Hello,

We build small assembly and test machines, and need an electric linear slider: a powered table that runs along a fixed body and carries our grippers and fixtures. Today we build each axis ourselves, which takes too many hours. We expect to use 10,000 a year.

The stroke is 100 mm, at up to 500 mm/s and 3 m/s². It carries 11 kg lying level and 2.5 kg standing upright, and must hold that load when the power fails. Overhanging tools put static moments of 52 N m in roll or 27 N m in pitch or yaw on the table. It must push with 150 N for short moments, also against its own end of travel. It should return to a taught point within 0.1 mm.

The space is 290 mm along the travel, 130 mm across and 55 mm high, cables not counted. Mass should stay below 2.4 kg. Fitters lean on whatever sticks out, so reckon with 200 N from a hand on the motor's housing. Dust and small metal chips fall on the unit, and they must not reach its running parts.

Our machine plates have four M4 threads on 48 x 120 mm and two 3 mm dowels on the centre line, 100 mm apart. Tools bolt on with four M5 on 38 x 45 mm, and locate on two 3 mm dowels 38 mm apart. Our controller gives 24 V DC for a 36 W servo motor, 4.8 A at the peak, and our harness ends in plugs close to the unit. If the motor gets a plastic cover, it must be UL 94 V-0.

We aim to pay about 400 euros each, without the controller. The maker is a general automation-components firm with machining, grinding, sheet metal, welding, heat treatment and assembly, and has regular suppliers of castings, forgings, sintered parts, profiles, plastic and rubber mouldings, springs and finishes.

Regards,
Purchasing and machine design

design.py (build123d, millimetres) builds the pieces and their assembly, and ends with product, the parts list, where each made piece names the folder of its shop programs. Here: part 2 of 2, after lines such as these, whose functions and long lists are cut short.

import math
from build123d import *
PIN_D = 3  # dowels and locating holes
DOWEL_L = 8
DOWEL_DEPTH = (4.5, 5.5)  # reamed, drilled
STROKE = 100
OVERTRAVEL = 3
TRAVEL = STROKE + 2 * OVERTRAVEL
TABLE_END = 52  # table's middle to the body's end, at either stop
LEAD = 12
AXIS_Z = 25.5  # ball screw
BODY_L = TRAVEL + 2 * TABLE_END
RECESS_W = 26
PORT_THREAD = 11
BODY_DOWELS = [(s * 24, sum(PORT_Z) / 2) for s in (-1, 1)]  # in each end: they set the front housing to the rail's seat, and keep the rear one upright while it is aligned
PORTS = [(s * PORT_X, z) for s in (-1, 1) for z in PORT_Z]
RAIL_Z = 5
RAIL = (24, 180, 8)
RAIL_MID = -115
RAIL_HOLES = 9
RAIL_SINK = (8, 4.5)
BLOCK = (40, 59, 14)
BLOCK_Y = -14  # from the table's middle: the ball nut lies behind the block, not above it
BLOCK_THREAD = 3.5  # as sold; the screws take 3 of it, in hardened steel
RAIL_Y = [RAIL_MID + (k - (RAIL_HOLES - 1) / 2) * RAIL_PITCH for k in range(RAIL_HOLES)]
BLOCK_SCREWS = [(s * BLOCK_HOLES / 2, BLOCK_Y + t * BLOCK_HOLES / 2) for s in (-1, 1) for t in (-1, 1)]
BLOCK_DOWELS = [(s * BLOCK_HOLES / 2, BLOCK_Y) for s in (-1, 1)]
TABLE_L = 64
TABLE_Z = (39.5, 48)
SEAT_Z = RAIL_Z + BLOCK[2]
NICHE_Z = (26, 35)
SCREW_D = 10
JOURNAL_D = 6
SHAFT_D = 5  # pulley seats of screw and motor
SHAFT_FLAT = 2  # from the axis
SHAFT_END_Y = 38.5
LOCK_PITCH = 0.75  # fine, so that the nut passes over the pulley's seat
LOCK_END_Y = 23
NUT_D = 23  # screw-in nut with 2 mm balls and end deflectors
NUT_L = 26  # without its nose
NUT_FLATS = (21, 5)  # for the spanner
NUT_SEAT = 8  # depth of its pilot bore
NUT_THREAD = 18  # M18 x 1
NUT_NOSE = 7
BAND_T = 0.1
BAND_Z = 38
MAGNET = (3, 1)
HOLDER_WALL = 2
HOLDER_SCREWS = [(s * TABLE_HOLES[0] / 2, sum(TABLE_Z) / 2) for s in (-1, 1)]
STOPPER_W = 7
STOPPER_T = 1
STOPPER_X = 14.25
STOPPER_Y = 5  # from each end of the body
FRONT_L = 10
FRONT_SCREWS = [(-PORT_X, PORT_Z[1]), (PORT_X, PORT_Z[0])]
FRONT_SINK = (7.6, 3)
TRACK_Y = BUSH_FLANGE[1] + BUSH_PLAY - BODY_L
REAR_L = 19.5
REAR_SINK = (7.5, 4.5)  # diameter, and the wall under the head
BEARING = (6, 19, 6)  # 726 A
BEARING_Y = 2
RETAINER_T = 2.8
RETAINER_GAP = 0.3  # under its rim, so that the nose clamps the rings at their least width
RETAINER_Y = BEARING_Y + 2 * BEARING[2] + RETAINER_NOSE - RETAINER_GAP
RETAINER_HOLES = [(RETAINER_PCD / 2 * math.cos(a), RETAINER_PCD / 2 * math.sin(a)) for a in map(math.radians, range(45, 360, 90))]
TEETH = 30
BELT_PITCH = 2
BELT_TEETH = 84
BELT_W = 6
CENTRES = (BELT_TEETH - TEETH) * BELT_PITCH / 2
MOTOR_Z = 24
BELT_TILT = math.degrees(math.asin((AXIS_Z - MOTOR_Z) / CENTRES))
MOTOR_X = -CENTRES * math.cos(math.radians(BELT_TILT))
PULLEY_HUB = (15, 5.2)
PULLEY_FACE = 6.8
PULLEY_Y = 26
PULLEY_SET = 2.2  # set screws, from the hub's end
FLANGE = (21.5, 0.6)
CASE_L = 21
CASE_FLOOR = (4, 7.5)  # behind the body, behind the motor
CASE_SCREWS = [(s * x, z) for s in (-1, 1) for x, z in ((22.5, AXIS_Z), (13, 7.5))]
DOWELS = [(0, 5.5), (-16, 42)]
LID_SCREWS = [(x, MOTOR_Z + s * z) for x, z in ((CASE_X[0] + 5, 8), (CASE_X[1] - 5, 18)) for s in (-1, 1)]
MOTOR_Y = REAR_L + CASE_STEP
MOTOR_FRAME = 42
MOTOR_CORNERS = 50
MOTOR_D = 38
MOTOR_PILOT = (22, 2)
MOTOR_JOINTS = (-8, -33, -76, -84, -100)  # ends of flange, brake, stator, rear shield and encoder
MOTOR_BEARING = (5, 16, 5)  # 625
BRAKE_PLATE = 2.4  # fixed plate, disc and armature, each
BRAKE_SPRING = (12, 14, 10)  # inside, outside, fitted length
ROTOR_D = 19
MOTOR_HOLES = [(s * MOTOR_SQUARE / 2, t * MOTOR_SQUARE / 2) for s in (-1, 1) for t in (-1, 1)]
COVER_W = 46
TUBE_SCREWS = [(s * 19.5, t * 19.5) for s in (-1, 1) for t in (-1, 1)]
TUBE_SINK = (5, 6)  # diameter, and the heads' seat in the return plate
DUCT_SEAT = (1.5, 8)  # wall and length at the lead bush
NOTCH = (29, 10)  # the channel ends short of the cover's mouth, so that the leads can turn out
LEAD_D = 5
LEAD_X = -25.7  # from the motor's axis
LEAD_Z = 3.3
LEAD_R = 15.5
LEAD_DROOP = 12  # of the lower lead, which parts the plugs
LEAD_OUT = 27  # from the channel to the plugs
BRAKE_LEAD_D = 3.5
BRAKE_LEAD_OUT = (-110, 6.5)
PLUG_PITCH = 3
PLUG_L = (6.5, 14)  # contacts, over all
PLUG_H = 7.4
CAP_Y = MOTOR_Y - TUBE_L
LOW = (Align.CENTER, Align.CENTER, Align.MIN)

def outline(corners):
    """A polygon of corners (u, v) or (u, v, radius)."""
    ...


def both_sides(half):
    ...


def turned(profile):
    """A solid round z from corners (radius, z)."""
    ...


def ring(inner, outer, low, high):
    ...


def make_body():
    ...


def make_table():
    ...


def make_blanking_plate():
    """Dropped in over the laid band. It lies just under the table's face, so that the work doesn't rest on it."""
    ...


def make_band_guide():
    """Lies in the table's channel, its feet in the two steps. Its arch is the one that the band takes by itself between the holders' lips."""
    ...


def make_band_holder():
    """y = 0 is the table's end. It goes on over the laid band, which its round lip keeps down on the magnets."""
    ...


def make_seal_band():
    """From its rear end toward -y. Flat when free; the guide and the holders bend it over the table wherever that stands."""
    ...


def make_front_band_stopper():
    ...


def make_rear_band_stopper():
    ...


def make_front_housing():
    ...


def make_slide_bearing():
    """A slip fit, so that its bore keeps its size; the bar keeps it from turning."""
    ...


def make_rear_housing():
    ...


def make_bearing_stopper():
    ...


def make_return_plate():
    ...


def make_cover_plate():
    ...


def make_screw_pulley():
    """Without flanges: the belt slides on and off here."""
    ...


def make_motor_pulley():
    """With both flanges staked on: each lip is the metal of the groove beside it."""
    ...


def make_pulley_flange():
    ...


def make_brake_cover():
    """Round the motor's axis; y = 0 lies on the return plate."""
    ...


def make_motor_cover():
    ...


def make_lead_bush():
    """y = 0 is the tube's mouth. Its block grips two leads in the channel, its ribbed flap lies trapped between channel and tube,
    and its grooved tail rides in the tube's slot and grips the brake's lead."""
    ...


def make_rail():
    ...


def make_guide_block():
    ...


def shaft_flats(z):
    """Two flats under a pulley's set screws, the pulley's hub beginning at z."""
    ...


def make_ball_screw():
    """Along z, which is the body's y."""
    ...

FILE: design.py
def make_ball_nut():
    """z = 0 is the shoulder that seats in the table. The balls run in the body only; the nose is clear of the screw."""
    bore, nose, sleeve = SCREW_D / 2, NUT_THREAD / 2, NUT_D / 2 - 0.01
    with BuildPart() as nut:
        add(turned([(bore + 0.5, -NUT_NOSE), (nose - 0.6, -NUT_NOSE), (nose, 0.6 - NUT_NOSE), (nose, -1.2), (nose - 0.7, -1.2), (nose - 0.7, 0), (sleeve - 0.3, 0), (sleeve, 0.3),
                    (sleeve, NUT_L - 0.3), (sleeve - 0.3, NUT_L), (bore, NUT_L), (bore, 0), (bore + 0.5, 0)]))
        with Locations((0, 0, NUT_L - NUT_FLATS[1])):
            with PolarLocations(NUT_FLATS[0] / 2 + 1, 2):
                Box(2, NUT_D, NUT_FLATS[1], align=LOW, mode=Mode.SUBTRACT)
    return nut.part


def belt_point(s, h):
    """The point s along the belt from the top of the motor's pulley, h outside the pitch line."""
    r = TEETH * BELT_PITCH / (2 * math.pi)
    half = CENTRES + math.pi * r
    side, s = (1, s) if s < half else (-1, s - half)
    turn = max(s - CENTRES, 0) / r
    return CENTRES / 2 + side * (min(s, CENTRES) - CENTRES / 2 + (r + h) * math.sin(turn)), side * (r + h) * math.cos(turn)


def make_belt():
    land, back = 0.25, 0.38
    tooth = [(-0.66, 0), (-0.48, 0.47), (-0.22, 0.7), (0.22, 0.7), (0.48, 0.47), (0.66, 0)]
    with BuildPart() as belt:
        with BuildSketch():
            with Locations((CENTRES / 2, 0)):
                SlotCenterToCenter(CENTRES, TEETH * BELT_PITCH / math.pi + 2 * back)
            add(outline([belt_point((k + 0.5) * BELT_PITCH + u, -land - depth) for k in range(BELT_TEETH) for u, depth in tooth]), mode=Mode.SUBTRACT)
        extrude(amount=BELT_W / 2, both=True)
    return belt.part


def make_magnet_strip():
    with BuildPart() as strip:
        Box(MAGNET[0], BODY_L - 1, MAGNET[1], align=LOW)
    return strip.part


# ---------------------------------------------------------------- bought: motor, along z from its mounting face
def lead_outlet(z, side):
    """The moulded boss from which a lead leaves toward the mounting face."""
    with BuildPart() as outlet:
        with BuildSketch(Plane.XY.offset(z)):
            with Locations((LEAD_X + 4.9, -side * LEAD_Z)):
                RectangleRounded(14, LEAD_D + 0.8, 2)
            Circle(MOTOR_D / 2 - 1, mode=Mode.SUBTRACT)
        extrude(amount=-6)
    return outlet.part


def make_motor_flange():
    with BuildPart() as flange:
        with BuildSketch():
            Rectangle(MOTOR_FRAME, MOTOR_FRAME)
            Circle(MOTOR_CORNERS / 2, mode=Mode.INTERSECT)
            with Locations(*MOTOR_HOLES):
                Circle(3 / 2, mode=Mode.SUBTRACT)
        extrude(amount=MOTOR_JOINTS[0])
        Cylinder(MOTOR_PILOT[0] / 2, MOTOR_PILOT[1], align=LOW)
        Hole(MOTOR_BEARING[1] / 2 - 2)
        add(ring(0, MOTOR_BEARING[1], MOTOR_JOINTS[0], 0), mode=Mode.SUBTRACT)
    return flange.part


def make_brake_body():
    """Fixed plate, shell and the pot round the coil."""
    top, plate, pot = MOTOR_JOINTS[0], MOTOR_JOINTS[0] - BRAKE_PLATE, MOTOR_JOINTS[0] - 3 * BRAKE_PLATE - 0.15
    with BuildPart() as body:
        add(ring(11, MOTOR_D, MOTOR_JOINTS[1], top))
        add(ring(0, MOTOR_D - 4, pot, plate), mode=Mode.SUBTRACT)
        add(ring(18, MOTOR_D - 8, MOTOR_JOINTS[1] + 4, pot), mode=Mode.SUBTRACT)
        add(ring(0, BRAKE_SPRING[1] + 0.4, top - 3 * BRAKE_PLATE - BRAKE_SPRING[2], pot), mode=Mode.SUBTRACT)
    return body.part


def make_brake_spring():
    """Between the pot and the armature, which it presses on the disc until the coil draws it back."""
    armature = MOTOR_JOINTS[0] - 3 * BRAKE_PLATE
    return ring(*BRAKE_SPRING[:2], armature - BRAKE_SPRING[2], armature)


def make_brake_coil():
    return ring(18, MOTOR_D - 8, MOTOR_JOINTS[1] + 4, MOTOR_JOINTS[0] - 3 * BRAKE_PLATE - 1)


def make_brake_armature():
    return ring(11, MOTOR_D - 4, MOTOR_JOINTS[0] - 3 * BRAKE_PLATE, MOTOR_JOINTS[0] - 2 * BRAKE_PLATE)


def make_brake_disc():
    top = MOTOR_JOINTS[0] - BRAKE_PLATE
    with BuildPart() as disc:
        add(ring(SHAFT_D, MOTOR_D - 7, top - BRAKE_PLATE, top))
        add(ring(SHAFT_D, 10, top - 3 * BRAKE_PLATE, top + 1))
    return disc.part


def stator_slots():
    with BuildSketch() as slots:
        Circle(MOTOR_D / 2 - 3.5)
        Circle(ROTOR_D / 2 + 1.5, mode=Mode.SUBTRACT)
        with PolarLocations(MOTOR_D / 4 + 2, 9):
            Rectangle(MOTOR_D / 2, 3, mode=Mode.SUBTRACT)
    return slots.sketch


def make_motor_stator():
    with BuildPart() as stator:
        add(ring(MOTOR_D - 4, MOTOR_D, MOTOR_JOINTS[2], MOTOR_JOINTS[1]))
        with BuildSketch(Plane.XY.offset(MOTOR_JOINTS[2] + 5)):
            Circle(MOTOR_D / 2 - 2)
            Circle(ROTOR_D / 2 + 0.4, mode=Mode.SUBTRACT)
            add(stator_slots(), mode=Mode.SUBTRACT)
        extrude(amount=MOTOR_JOINTS[1] - MOTOR_JOINTS[2] - 10)
    return stator.part


def make_motor_winding():
    with BuildPart() as winding:
        with BuildSketch(Plane.XY.offset(MOTOR_JOINTS[2] + 5)):
            add(stator_slots())
        extrude(amount=MOTOR_JOINTS[1] - MOTOR_JOINTS[2] - 10)
        for z in (MOTOR_JOINTS[2] + 1, MOTOR_JOINTS[1] - 5):
            add(ring(ROTOR_D + 2.5, MOTOR_D - 6, z, z + 4))
    return winding.part


def make_motor_shield():
    with BuildPart() as shield:
        add(ring(MOTOR_BEARING[1] - 4, MOTOR_D, MOTOR_JOINTS[3], MOTOR_JOINTS[2]))
        add(ring(0, MOTOR_BEARING[1], MOTOR_JOINTS[2] - MOTOR_BEARING[2], MOTOR_JOINTS[2]), mode=Mode.SUBTRACT)
        add(lead_outlet(MOTOR_JOINTS[2] - 1, 1))
    return shield.part


def make_motor_rotor():
    shaft, end, tail = SHAFT_D / 2, SHAFT_END_Y - MOTOR_Y, MOTOR_JOINTS[3] - 7
    with BuildPart() as rotor:
        add(turned([(0, tail), (shaft, tail), (shaft, end - 0.4), (shaft - 0.4, end), (0, end)]))
        add(ring(0, SHAFT_D + 2, MOTOR_JOINTS[2], MOTOR_JOINTS[0] - 4 * BRAKE_PLATE))
        add(ring(0, ROTOR_D, MOTOR_JOINTS[2] + 5, MOTOR_JOINTS[1] - 5))
        add(shaft_flats(PULLEY_Y - MOTOR_Y), mode=Mode.SUBTRACT)
    return rotor.part


def make_encoder_disc():
    z = MOTOR_JOINTS[3] - 6
    with BuildPart() as disc:
        add(ring(SHAFT_D, 10, z, z + 5))
        add(ring(SHAFT_D, 26, z - 0.5, z))
    return disc.part


def make_encoder_board():
    z = MOTOR_JOINTS[3] - 11
    with BuildPart() as board:
        add(ring(0, MOTOR_D - 3, z, z + 1.2))
        with Locations((10, 0, z + 1.2)):  # optical reader
            Box(7, 8, 2.3, align=LOW)
        with Locations((0, 9, z - 1.5), (0, -9, z - 1.5), (-10, 0, z - 1.5)):  # line drivers and the lead's header
            Box(6, 5, 1.5, align=LOW)
    return board.part


def make_encoder_cap():
    with BuildPart() as cap:
        add(ring(0, MOTOR_D, MOTOR_JOINTS[4], MOTOR_JOINTS[3]))
        fillet(cap.edges().group_by(Axis.Z)[0], 1.5)
        add(ring(0, MOTOR_D - 3, MOTOR_JOINTS[4] + 1.5, MOTOR_JOINTS[3]), mode=Mode.SUBTRACT)
        add(lead_outlet(MOTOR_JOINTS[3] - 3, -1))
    return cap.part


def plug(poles):
    """A two-row plug with a latch, which keys it; its lead enters at z = 0 and its contacts point along +z."""
    width, body = poles // 2 * PLUG_PITCH + 0.8, PLUG_L[1] - PLUG_L[0]
    with BuildPart() as housing:
        Box(PLUG_H, width, body, align=LOW)
        chamfer(housing.edges().group_by(Axis.Z)[0], 0.2 * min(width, PLUG_H))
        with BuildSketch(Plane.XY.offset(body)):
            with GridLocations(PLUG_PITCH, PLUG_PITCH, 2, poles // 2):
                Rectangle(2.4, 2.4)
                Rectangle(1.2, 1.2, mode=Mode.SUBTRACT)
        extrude(amount=PLUG_L[0])
        with BuildSketch(Plane.XZ):  # the latch
            add(outline([(PLUG_H / 2 + u, body + v) for u, v in ((0, -2), (0, 0), (0.8, 0), (0.8, 3.5), (0.2, 3.5), (0.8, 5), (1.6, 5), (1.6, -5), (0.8, -5), (0.8, -2))]))
        extrude(amount=1.5, both=True)
    return housing.part


# ---------------------------------------------------------------- bought: fasteners and bearings
def shank(d, length):
    return [(0, -length), (0.38 * d, -length), (d / 2, 0.12 * d - length), (d / 2, 0)]


def socket(screw, top, key, depth):
    with BuildPart() as done:
        add(screw)
        with BuildSketch(Plane.XY.offset(top)):
            RegularPolygon(key / 2, 6, major_radius=False)
        extrude(amount=-depth, mode=Mode.SUBTRACT)
    return done.part


def cap_screw(d, length):
    head, key = {2.5: (4.5, 2), 3: (5.5, 2.5), 4: (7, 3)}[d]
    return socket(turned([*shank(d, length), (head / 2, 0), (head / 2, 0.9 * d), (head / 2 - 0.1 * d, d), (0, d)]), d, key, 0.55 * d)


def button_screw(d, length):
    return socket(turned([*shank(d, length), (0.95 * d, 0), (0.95 * d, 0.15 * d), (0.4 * d, 0.55 * d), (0, 0.55 * d)]), 0.55 * d, 2, 0.35 * d)


def set_screw(d, length):
    return socket(turned([*shank(d, length), (0, 0)]), 0, d / 2, 0.65 * d)


def pan_screw(d, length, head, high):
    with BuildPart() as screw:
        add(turned([*shank(d, length), (head / 2, 0), (head / 2, high, 0.55 * high), (0, high)]))
        for plane in (Plane.XZ, Plane.YZ):  # cross recess
            with BuildSketch(plane):
                add(outline(both_sides([(0.12 * d, 0.25 * high), (0.55 * d, high)])))
            extrude(amount=0.1 * d, both=True, mode=Mode.SUBTRACT)
    return screw.part


def make_lock_nut():
    with BuildPart() as nut:
        with BuildSketch():
            RegularPolygon(5, 6, major_radius=False)
        extrude(amount=7)
        add(turned([(JOURNAL_D / 2, 0), (5, 0), (6, 0.8), (6, 4.4), (5, 5.2), (4.7, 5.2), (4, 7), (JOURNAL_D / 2, 7)]), mode=Mode.INTERSECT)
    return nut.part


def make_dowel():
    return turned([(0, 0), (PIN_D / 2 - 0.3, 0), (PIN_D / 2, 0.3), (PIN_D / 2, DOWEL_L - 0.3), (PIN_D / 2 - 0.3, DOWEL_L), (0, DOWEL_L)])


def bearing_rings(bore, outside, width):
    split_d = bore + 0.32 * (outside - bore)
    with BuildPart() as outer:
        add(ring(outside - 3.5, outside, 0, width))
        add(ring(split_d + 0.1, outside - 3, 0.3, width - 0.3))  # balls and shields
    return ring(bore, split_d, 0, width), outer.part


if __name__ == "__main__":
    def rearward(x, y, z):
        """Stands a piece's z along +y."""
        return Location((x, y, z), (-90, 0, 0))

    def forward(x, y, z):
        """Stands a piece's z along -y."""
        return Location((x, y, z), (90, 0, 0))

    def outward(x, y, z):
        """Stands a piece's z along +x."""
        return Location((x, y, z), (0, 90, 0))

    table_at = Pos(0, -TABLE_END, 0)
    holders_at = [table_at * Rot(0, 0, turn) * Pos(0, TABLE_L / 2, 0) for turn in (0, 180)]
    motor_at = rearward(MOTOR_X, MOTOR_Y, MOTOR_Z)
    phase = Rot(0, 0, -BELT_TILT)
    pulleys_at = [rearward(x, PULLEY_Y, z) * phase for x, z in ((0, AXIS_Z), (MOTOR_X, MOTOR_Z))]
    leads_at = [Pos(MOTOR_X + LEAD_X, CAP_Y - NOTCH[1], MOTOR_Z + z) * Rot(0, -droop, 0) for z, droop in ((LEAD_Z, 0), (-LEAD_Z, LEAD_DROOP))]
    plug_at = Location((-LEAD_OUT, LEAD_R, 0), (0, -90, 0))
    stoppers_y = (-BODY_L - STOPPER_Y, STOPPER_Y)
    motor_bearings_z = (-MOTOR_BEARING[2], MOTOR_JOINTS[2] - MOTOR_BEARING[2])
    holder, flange, magnet, dowel = make_band_holder(), make_pulley_flange(), make_magnet_strip(), make_dowel()
    inner, outer = bearing_rings(*BEARING)
    motor_inner, motor_outer = bearing_rings(*MOTOR_BEARING)
    m25x6, m25x8, m3x10, m4x8, m4x12 = (cap_screw(*size) for size in ((2.5, 6), (2.5, 8), (3, 10), (4, 8), (4, 12)))
    pan3, pan4, button, grub = pan_screw(3, 6, 5.6, 2.4), pan_screw(4, 16, 7, 2.6), button_screw(3, 8), set_screw(3, 5)

    assembly = Compound(children=[
        Location() * make_body(),  # Body-1
        *[Pos(s * (RECESS_W / 2 - 0.25 - MAGNET[0] / 2), -BODY_L / 2, BAND_Z - MAGNET[1]) * magnet for s in (-1, 1)],  # Magnet strip
        *[at(x, y - way * DOWEL_DEPTH[0], z) * dowel for at, y, way in ((rearward, 0, 1), (forward, -BODY_L, -1)) for x, z in BODY_DOWELS],  # Body dowel
        Pos(0, RAIL_MID, RAIL_Z) * make_rail(),  # Guide rail-1
        *[Pos(0, y, RAIL_Z + RAIL[2] - RAIL_SINK[1]) * m4x8 for y in RAIL_Y],  # Rail screw
        table_at * Pos(0, BLOCK_Y, RAIL_Z) * make_guide_block(),  # Guide block-1
        table_at * make_table(),  # Table-1
        *[table_at * Pos(x, y, SEAT_Z + DOWEL_DEPTH[0] - DOWEL_L) * dowel for x, y in BLOCK_DOWELS],  # Block dowel
        *[table_at * Pos(x, y, NICHE_Z[0]) * m3x10 for x, y in BLOCK_SCREWS],  # Block screw
        table_at * make_band_guide(),  # Band guide-1
        table_at * make_blanking_plate(),  # Blanking plate-1
        *[at * holder for at in holders_at],  # Band holder
        *[at * rearward(x, HOLDER_WALL, z) * m25x6 for at in holders_at for x, z in HOLDER_SCREWS],  # Holder screw
        table_at * rearward(0, TABLE_L / 2 - NUT_SEAT, AXIS_Z) * make_ball_nut(),  # Ball nut-1
        rearward(0, 0, AXIS_Z) * phase * make_ball_screw(),  # Ball screw-1
        Pos(0, -BODY_L, 0) * make_front_housing(),  # Front housing-1
        rearward(0, -BODY_L, AXIS_Z) * make_slide_bearing(),  # Slide bearing-1
        *[forward(x, FRONT_SINK[1] - FRONT_L - BODY_L, z) * pan4 for x, z in FRONT_SCREWS],  # Front housing screw
        Location() * make_rear_housing(),  # Rear housing-1
        *[rearward(x, REAR_SINK[1], z) * m4x12 for x, z in PORTS],  # Rear housing screw
        *[rearward(0, BEARING_Y + k * BEARING[2], AXIS_Z) * inner for k in range(2)],  # Bearing inner ring
        *[rearward(0, BEARING_Y + k * BEARING[2], AXIS_Z) * outer for k in range(2)],  # Bearing outer ring
        rearward(0, RETAINER_Y + RETAINER_GAP, AXIS_Z) * make_bearing_stopper(),  # Bearing stopper-1
        *[rearward(x, RETAINER_Y + RETAINER_GAP + RETAINER_T, AXIS_Z + z) * button for x, z in RETAINER_HOLES],  # Bearing stopper screw
        rearward(0, BEARING_Y + 2 * BEARING[2], AXIS_Z) * make_lock_nut(),  # Lock nut-1
        *[rearward(x, REAR_L - DOWEL_DEPTH[0], z) * dowel for x, z in DOWELS],  # Dowel
        Pos(0, REAR_L, 0) * make_return_plate(),  # Return plate-1
        *[rearward(x, REAR_L + CASE_FLOOR[0], z) * m3x10 for x, z in CASE_SCREWS],  # Return plate screw
        pulleys_at[0] * make_screw_pulley(),  # Screw pulley-1
        pulleys_at[1] * make_motor_pulley(),  # Motor pulley-1
        *[pulleys_at[1] * Pos(0, 0, z) * flange for z in (PULLEY_HUB[1] - FLANGE[1], PULLEY_HUB[1] + PULLEY_FACE)],  # Pulley flange
        *[at * Rot(0, 0, turn) * outward(SHAFT_FLAT + 5, 0, PULLEY_SET) * grub for at in pulleys_at for turn in (0, -90)],  # Set screw
        pulleys_at[1] * Pos(0, 0, PULLEY_HUB[1] + PULLEY_FACE / 2) * make_belt(),  # Belt-1
        forward(0, REAR_L + CASE_L, 0) * make_cover_plate(),  # Cover plate-1
        *[rearward(x, REAR_L + CASE_L, z) * pan3 for x, z in LID_SCREWS],  # Cover plate screw
        motor_at * make_motor_flange(),  # Motor flange-1
        motor_at * make_brake_body(),  # Brake body-1
        motor_at * make_brake_coil(),  # Brake coil-1
        motor_at * make_brake_spring(),  # Brake spring-1
        motor_at * make_brake_armature(),  # Brake armature-1
        motor_at * make_brake_disc(),  # Brake disc-1
        motor_at * make_motor_stator(),  # Motor stator-1
        motor_at * make_motor_winding(),  # Motor winding-1
        motor_at * make_motor_shield(),  # Motor end shield-1
        motor_at * phase * make_motor_rotor(),  # Motor rotor-1
        *[motor_at * Pos(0, 0, z) * motor_inner for z in motor_bearings_z],  # Motor bearing inner ring
        *[motor_at * Pos(0, 0, z) * motor_outer for z in motor_bearings_z],  # Motor bearing outer ring
        motor_at * make_encoder_disc(),  # Encoder disc-1
        motor_at * make_encoder_board(),  # Encoder board-1
        motor_at * make_encoder_cap(),  # Encoder cap-1
        *[rearward(MOTOR_X + x, REAR_L + CASE_FLOOR[1], MOTOR_Z + z) * m3x10 for x, z in MOTOR_HOLES],  # Motor screw
        Pos(MOTOR_X, MOTOR_Y, MOTOR_Z) * make_brake_cover(),  # Brake cover-1
        *[rearward(MOTOR_X + x, REAR_L + TUBE_SINK[1], MOTOR_Z + z) * m25x8 for x, z in TUBE_SCREWS],  # Brake cover screw
        Pos(MOTOR_X, CAP_Y, MOTOR_Z) * make_lead_bush(),  # Lead bush-1
        Pos(MOTOR_X, CAP_Y, MOTOR_Z) * make_motor_cover(),  # Motor cover-1
        leads_at[0] * plug_at * plug(4),  # Motor plug-1
        leads_at[1] * plug_at * Rot(0, 0, 180) * plug(8),  # Encoder plug-1
        Location((*BRAKE_LEAD_OUT, MOTOR_Z), (0, -90, 0)) * Rot(0, 0, -90) * plug(2),  # Brake plug-1
        Pos(0, STOPPER_Y + STOPPER_W / 2, BAND_Z) * make_seal_band(),  # Seal band-1
        Pos(0, stoppers_y[0], BAND_Z + BAND_T) * make_front_band_stopper(),  # Front band stopper-1
        Pos(0, stoppers_y[1], BAND_Z + BAND_T) * make_rear_band_stopper(),  # Rear band stopper-1
        *[Pos(s * STOPPER_X, y, BAND_Z + BAND_T + STOPPER_T) * pan3 for y in stoppers_y for s in (-1, 1)],  # Band stopper screw
    ])

    def copies(name, count, first=1):
        return [f"{name}-{k}" for k in range(first, first + count)]

    def made(name, material, finish, **more):
        return {name: {"folder": name.lower().replace(" ", "_"), "material": material, "finish": finish, **more}}

    def thread(male, d, pitch, start, end):
        return {"male": male, "d": d, "pitch": pitch, "from": start, "to": end}

    def put(names, way=None, travel=30):
        return {"put": [names] if isinstance(names, str) else names, **({"from": way, "travel": travel} if way else {})}

    ANODISED, COATED = "#d9dad9 aluminium", "#7d7e7e paint"
    MOTOR = "brushless servo motor, 42 frame, 24 V 36 W, 0.14 N m, with spring-applied brake 24 V 5 W 0.15 N m and encoder 800 counts"
    BALL_SCREW = "ball screw 10 x 12, thread 210 long, C7, ends to drawing, with screw-in nut 23 x 33, M18 x 1, 2.5 kN"
    BEARINGS = "angular contact ball bearing 726 A, 6 x 19 x 6, 30 degrees, 2 kN, of a pair matched face to face for 25 N preload"
    UP, DOWN, REAR, FRONT, LEFT = [0, 0, 1], [0, 0, -1], [0, 1, 0], [0, -1, 0], [-1, 0, 0]
    motor_parts = {  # material, finish, grams
        "Motor flange": ("aluminium", "aluminium", 32), "Brake body": ("steel", "zinc steel", 115), "Brake coil": ("copper", "copper", 36), "Brake armature": ("steel", "grey steel", 15),
        "Brake spring": ("spring steel", "bright steel", 1), "Brake disc": ("steel hub with linings", "black linings", 8), "Motor stator": ("electrical steel", "black paint", 190), "Motor winding": ("copper", "copper", 75),
        "Motor end shield": ("aluminium", "aluminium", 23), "Motor rotor": ("steel with magnets", "bright steel", 85), "Motor bearing inner ring": ("bearing steel", "bright steel", 1.5),
        "Motor bearing outer ring": ("bearing steel", "bright steel", 3.5), "Encoder disc": ("aluminium", "aluminium", 2), "Encoder board": ("FR4", "green plastic", 4), "Encoder cap": ("PBT", "black plastic", 7)}
    motor_turning = ["Motor rotor-1", "Brake disc-1", "Encoder disc-1", *copies("Motor bearing inner ring", 2)]
    motor_unit = [c for name in motor_parts for c in copies(name, 2 if "bearing" in name else 1)]
    bearings = [[f"Bearing inner ring-{k}", f"Bearing outer ring-{k}"] for k in (1, 2)]
    set_ways = [list((pulleys_at[0] * Rot(0, 0, turn)).x_axis.direction) for turn in (0, -90)]

    def pulley_fitting(pulley, first):
        return [put(pulley, REAR), *(put(f"Set screw-{first + n}", way, 10) for n, way in enumerate(set_ways))]

    def lead(outlet_z, at):
        """From the motor's outlet along the channel, through the bush and round a quarter circle to its plug."""
        bend = [((LEAD_R * (math.cos(a) - 1), LEAD_R * math.sin(a), 0), (-math.sin(a), math.cos(a), 0)) for a in map(math.radians, (0, 30, 60, 90))]
        points = [((0, -DUCT_SEAT[1], 0), REAR), *bend, ((-LEAD_OUT, LEAD_R, 0), LEFT)]
        start = ["frame", [at.position.X + 0.6, MOTOR_Y + outlet_z, at.position.Z], REAR]
        return {"d": LEAD_D, "finish": "black rubber", "through": [
            start, *(["frame", list((at * Pos(*p)).position), list((at * Pos(*way)).position - at.position)] for p, way in points)]}

    product = {
        "name": "Electric ball screw slider, size 25, stroke 100, folded servo motor with brake",
        "yearly": 10000,
        "pieces": {
            **made("Body", "aluminium 6061-T6", ANODISED),
            **made("Table", "aluminium 6061-T6", ANODISED),
            **made("Blanking plate", "aluminium 6063-T6", ANODISED),
            **made("Band guide", "acetal (POM)", "white plastic"),
            **made("Band holder", "acetal (POM)", "#d9dad9 plastic"),
            **made("Seal band", "stainless spring steel 301", "#858686 steel", flexible=True),
            **made("Front band stopper", "stainless steel 304", "stainless steel"),
            **made("Rear band stopper", "stainless steel 304", "stainless steel"),
            **made("Front housing", "aluminium A380", COATED),
            **made("Rear housing", "aluminium A380", COATED),
            **made("Return plate", "aluminium A380", COATED),
            **made("Slide bearing", "acetal (POM)", "white plastic"),
            **made("Bearing stopper", "aluminium 6061-T6", "aluminium"),
            **made("Screw pulley", "aluminium 6061-T6", "aluminium"),
            **made("Motor pulley", "aluminium 6061-T6", "aluminium", set=True),
            **made("Pulley flange", "aluminium 5052-H32", "aluminium"),
            **made("Cover plate", "aluminium 5052-H32", ANODISED),
            **made("Brake cover", "aluminium 6063-T6", "#f4f4f4 aluminium"),
            **made("Motor cover", "PC-ABS V0", "white plastic"),
            **made("Lead bush", "rubber NBR", "black rubber"),
            # In roll the rail's screws take 4.3 kN in all, 1.6 kN the worst one, against 2.5 kN of preload (2 N m) and a thread that strips at 6 kN.
            "Guide rail": {"bought": "profile rail, miniature wide 12, 24 x 8, 180 long, holes at half pitch", "material": "bearing steel", "finish": "ground steel", "grams": 240},
            "Guide block": {"bought": "profile rail carriage on recirculating balls, miniature wide 12, long, with dowel holes, 5.6 kN, static 9 kN, 111 N m roll, 73 N m pitch, 61 N m yaw",
                            "material": "bearing steel", "finish": "ground steel", "grams": 108,
                            "threads": [thread(False, 3, 0.5, [x, y - BLOCK_Y, BLOCK[2]], [x, y - BLOCK_Y, BLOCK[2] - BLOCK_THREAD]) for x, y in BLOCK_SCREWS]},
            "Ball screw": {"bought": BALL_SCREW, "material": "bearing steel", "finish": "bright steel", "grams": 130,
                           "threads": [thread(True, SCREW_D, LEAD, [0, 0, TRACK_Y], [0, 0, BEARING_Y]), thread(True, JOURNAL_D, LOCK_PITCH, [0, 0, BEARING_Y + 2 * BEARING[2] - 1], [0, 0, LOCK_END_Y])]},
            "Ball nut": {"bought": BALL_SCREW, "material": "bearing steel", "finish": "grey steel", "grams": 72,
                         "threads": [thread(False, SCREW_D, LEAD, [0, 0, 0], [0, 0, NUT_L]), thread(True, NUT_THREAD, 1, [0, 0, -NUT_NOSE], [0, 0, 0])]},
            "Belt": {"bought": "timing belt round-tooth 2 mm, 6 wide, endless, 168 long, 84 teeth", "material": "rubber", "finish": "black rubber", "grams": 1.3, "flexible": True},
            "Magnet strip": {"bought": "rubber magnet strip 3 x 1, self-adhesive, 209 long", "material": "ferrite in rubber", "finish": "black rubber", "grams": 2.3},
            **{name: {"bought": MOTOR, "material": material, "finish": finish, "grams": grams,
                      **({"threads": [thread(False, 3, 0.5, [x, y, 0], [x, y, MOTOR_JOINTS[0]]) for x, y in MOTOR_HOLES]} if name == "Motor flange" else {})}
               for name, (material, finish, grams) in motor_parts.items()},
            **{name: {"bought": f"keyed and latched cable plug, two rows, 3 mm pitch, {poles} poles, 5 A", "material": "PA66", "finish": "black plastic", "grams": 0.3 * poles}
               for name, poles in (("Motor plug", 4), ("Encoder plug", 8), ("Brake plug", 2))},
            # Clamping both stacks of rings closes the ground gap between the outer rings and gives the preload: the screw has no end play.
            "Bearing inner ring": {"bought": BEARINGS, "material": "bearing steel", "finish": "bright steel", "grams": 2.5},
            "Bearing outer ring": {"bought": BEARINGS, "material": "bearing steel", "finish": "bright steel", "grams": 5.5},
            "Lock nut": {"bought": "ISO10511 M6x0.75"},
            "Dowel": {"bought": "ISO2338 3x8"},
            "Body dowel": {"bought": "ISO2338 3x8"},
            "Block dowel": {"bought": "ISO2338 3x8"},
            "Rail screw": {"bought": "ISO4762 M4x8"},
            "Block screw": {"bought": "ISO4762 M3x10"},
            "Holder screw": {"bought": "ISO4762 M2.5x6", "finish": "zinc steel"},
            "Rear housing screw": {"bought": "ISO4762 M4x12"},
            "Return plate screw": {"bought": "ISO4762 M3x10"},
            "Motor screw": {"bought": "ISO4762 M3x10"},
            "Brake cover screw": {"bought": "ISO4762 M2.5x8"},
            "Bearing stopper screw": {"bought": "ISO7380 M3x8"},  # 0.4 N m each
            "Set screw": {"bought": "ISO4026 M3x5"},
            "Cover plate screw": {"bought": "ISO7045 M3x6", "finish": "zinc steel"},
            "Band stopper screw": {"bought": "ISO7045 M3x6", "finish": "zinc steel"},
            "Front housing screw": {"bought": "pan head screw with cross recess, JIS B1111 M4 x 16", "material": "steel", "finish": "zinc steel", "grams": 2, "threads": [thread(True, 4, 0.7, [0, 0, 0], [0, 0, -16])]},
        },
        "bodies": {
            "frame": ["Body-1"],
            "table": ["Table-1", "Guide block-1", "Ball nut-1", "Band guide-1", "Blanking plate-1", *copies("Band holder", 2), *copies("Block dowel", 2), *copies("Block screw", 4), *copies("Holder screw", 4)],
            "screw": ["Ball screw-1", "Lock nut-1", "Screw pulley-1", *copies("Bearing inner ring", 2), *copies("Set screw", 2)],
            "rotor": [*motor_turning, "Motor pulley-1", *copies("Pulley flange", 2), *copies("Set screw", 2, 3)],
        },
        # The ball nut, the set screws and the screws of rail, block, holders and bearing stopper go in with threadlocker
        "joins": [
            *[[strip, "Body-1", "glue"] for strip in copies("Magnet strip", 2)],
            *[[pin, "Rear housing-1", "press"] for pin in copies("Dowel", 2)],
            *[[pin, "Body-1", "press"] for pin in copies("Body dowel", 4)],
            *[[pin, "Table-1", "press"] for pin in copies("Block dowel", 2)],
            *[[rim, "Motor pulley-1", "stake"] for rim in copies("Pulley flange", 2)],
            ["Motor cover-1", "Brake cover-1", "snap"],
            # The magnets only draw the band down; the two stoppers clamp its ends and hold it lengthwise
            *[["Seal band-1", strip, "magnet"] for strip in copies("Magnet strip", 2)],
        ],
        "joints": [
            {"name": "slide", "type": "slide", "on": "frame", "moves": "table", "at": [0, BLOCK_Y - TABLE_END, SEAT_Z], "axis": FRONT, "range": [0, TRAVEL]},
            {"name": "screw", "type": "hinge", "on": "frame", "moves": "screw", "at": [0, BEARING_Y + BEARING[2], AXIS_Z], "axis": REAR},
            {"name": "motor", "type": "hinge", "on": "frame", "moves": "rotor", "at": [MOTOR_X, MOTOR_Y, MOTOR_Z], "axis": REAR},
        ],
        # The slider homes against these hard stops and has no bumpers; the controller's ramps and soft limits keep it off them at speed.
        "stops": [{"joint": "slide", "at": 0, "between": ["Table-1", "Rear housing-1"]}, {"joint": "slide", "at": TRAVEL, "between": ["Table-1", "Front housing-1"]}],
        "couples": [
            {"follows": "screw", "drive": "slide", "ratio": 360 / LEAD, "between": ["Ball screw-1", "Ball nut-1"], "unit": True},
            {"follows": "motor", "drive": "screw", "between": ["Motor pulley-1", "Screw pulley-1"], "belt": "Belt-1"},
        ],
        # The band needs no tension and slides on acetal only: on the guide with 0.8 N, under each lip with 1 N. It clears the blanking plate and the table's steps by 0.9.
        "bends": [["Seal band-1", other] for other in ("Band guide-1", "Band holder-1", "Band holder-2", "Table-1")],
        # 0.14 N m rated and 0.36 N m peak, 1:1, on a lead of 12 at 80% efficiency. 11 kg at 3 m/s2 ask 43 N with the rotor and drag, 2.5 kg upright 44 N.
        # The brake holds 78 N. The table has no guard: the machine that takes the slider must keep fingers from its ends.
        "drives": [{"joint": "slide", "by": ["Motor stator-1", "Motor rotor-1"], "rated": 58, "peak": 150, "speed": 500, "brake": True}],
        "tools": [{"on": "Table-1", "at": [0, -TABLE_END, TABLE_Z[1]], "payload_kg": 11}],
        "carries": [{"on": ["Table-1"], "newtons": 108}],
        # The controller is a box of its own, fed with 24 V DC, 4.8 A at the peak. Its stop input cuts the motor's power and lets the brake close.
        # Motor rail: 24 V, 2 A rated, 4.8 A peak, from the controller's bridge by the motor plug and the upper lead to the three phases and the frame.
        # Sensor rail: 5 V, 0.1 A, from the controller by the encoder plug and the lower lead to the encoder board; A, B, index and commutation return on it.
        # Brake rail: 24 V, 0.21 A, from the controller's brake output by the brake plug and the thin lead to both ends of the brake coil.
        "cables": [
            lead(MOTOR_JOINTS[2] - 1, leads_at[0]),
            lead(MOTOR_JOINTS[3] - 3, leads_at[1]),
            {"d": BRAKE_LEAD_D, "finish": "black rubber", "through": [["frame", [MOTOR_X - MOTOR_D / 2, BRAKE_LEAD_OUT[1], MOTOR_Z], LEFT], ["frame", [*BRAKE_LEAD_OUT, MOTOR_Z], LEFT]]},
        ],
        "order": [
            put("Body-1"),
            put(copies("Magnet strip", 2), UP, 10),
            put(copies("Body dowel", 2), REAR, 10),
            put(copies("Body dowel", 2, 3), FRONT, 10),
            put("Guide rail-1", FRONT, 190),
            put(copies("Rail screw", RAIL_HOLES), UP, 45),  # tightened with the rail pressed against its flank
            {"group": "carriage", "steps": [
                put("Table-1"),
                put(copies("Block dowel", 2), DOWN, 10),
                put("Guide block-1", DOWN, 20),
                *({"put": copies("Block screw", 2, first), "path": [[0, 0, 10.1], [s * 15, 0, 0]]} for first, s in ((1, -1), (3, 1))),
                put(["Ball nut-1", "Ball screw-1"], REAR, 200)]},
            put("@carriage", REAR, 230),  # the block runs onto the rail's end
            # Band, guide and holders all go on from outside. In service the table is run to the free end, where a driver reaches all four screws.
            put("Band guide-1", UP, 15),
            put("Seal band-1", UP, 20),
            put("Blanking plate-1", UP, 15),
            put("Band holder-1", REAR, 5),
            put("Band holder-2", FRONT, 5),
            put(copies("Holder screw", 2), REAR),
            put(copies("Holder screw", 2, 3), FRONT),
            {"group": "front housing", "steps": [put("Front housing-1"), put("Slide bearing-1", REAR)]},
            put("@front housing", FRONT),
            put(copies("Front housing screw", 2), FRONT, 20),
            {"group": "rear housing", "steps": [
                put("Rear housing-1"), put(bearings[0], REAR), put(bearings[1], REAR), put("Bearing stopper-1", REAR, 15), put(copies("Bearing stopper screw", 4), REAR, 20), put(copies("Dowel", 2), REAR, 10)]},
            put("@rear housing", REAR, 65),
            # With the screw's far end in its bush and the table at this end, the housing settles where the ball nut holds the screw.
            put(copies("Rear housing screw", 4), REAR),  # then tightened crosswise to 2 N m; the drag must be even over the stroke
            put("Lock nut-1", REAR),
            *pulley_fitting("Screw pulley-1", 1),
            put("Return plate-1", REAR),
            put(copies("Return plate screw", 4), REAR),

            {"group": "motor", "steps": [
                put([*motor_unit, "Motor plug-1", "Encoder plug-1", "Brake plug-1"]),  # the plugs come on the motor's leads
                {"group": "motor pulley", "steps": [put("Motor pulley-1"), put("Pulley flange-1", FRONT, 10), put("Pulley flange-2", REAR, 10)]},
                *pulley_fitting("@motor pulley", 3),
                put("Lead bush-1", LEFT, 15),  # the three leads are pressed into its slits
                put("Brake cover-1", REAR, 65)]},
            put("@motor", FRONT, 25),
            {"put": ["Belt-1"], "in_place": "wound"},  # endless: hooked over the motor pulley's flange, slid onto the screw pulley, then pulled to 20 N
            put(copies("Motor screw", 4), REAR),
            put(copies("Brake cover screw", 4), REAR),
            put("Motor cover-1", FRONT, 80),
            put("Cover plate-1", REAR, 10),
            put(copies("Cover plate screw", 4), REAR, 15),
            put(["Front band stopper-1", "Rear band stopper-1"], UP, 15),
            put(copies("Band stopper screw", 4), UP, 20),  # the rear pair first; the front pair after one stroke has smoothed the band out
        ],
        "show": [
            {"move": {"slide": OVERTRAVEL}, "seconds": 0.4},
            {"move": {"slide": OVERTRAVEL + STROKE}, "seconds": 1.6},
            {"move": {"slide": OVERTRAVEL + STROKE / 2}, "seconds": 1},
            {"move": {"slide": OVERTRAVEL + STROKE}, "seconds": 1},
            {"move": {"slide": OVERTRAVEL}, "seconds": 1.6},
            {"move": {"slide": 0}, "seconds": 0.4},
        ],
        # These places keep the rear housing's float from being used up by its dowels and screws.
        "tolerances": {
            "Rear housing": {"features": [{"at": [x, BEARING_Y, z], "position": zone} for holes, zone in ((BODY_DOWELS, 0.05), (PORTS, 0.1)) for x, z in holes]},
            "Body": {"features": [*({"at": [x, -DOWEL_DEPTH[0] / 2, z], "position": 0.05} for x, z in BODY_DOWELS),
                                  *({"at": [x, y, z], "d": 4, "position": 0.1} for y in (-PORT_THREAD / 2, PORT_THREAD / 2 - BODY_L) for x, z in PORTS)]},
        },
        "stands": False,  # in use it is bolted down by four M4 through its shoulders
        "mounted": ["Body-1"],
        "spec": {"grams": 2100, "size": [None, 260, TABLE_Z[1]], "volts": 24, "watts": 36, "mates": [["Table-1", "M5"]], "loads": [
            {"on": "Table-1", "newtons": 108, "way": [0, 0, -1], "at": [480, -TABLE_END, TABLE_Z[1]]},  # 52 N m in roll
            {"on": "Table-1", "newtons": 108, "way": [0, 0, -1], "at": [0, -TABLE_END - 250, TABLE_Z[1]]},  # 27 N m in pitch
            {"joint": "slide", "newtons": 150},  # peak thrust, or a hand, against a stop
            {"on": "Brake cover-1", "newtons": 200, "way": [0, 0, -1], "at": [MOTOR_X, CAP_Y, MOTOR_Z + COVER_W / 2]}]},  # a hand that leans on the motor
    }
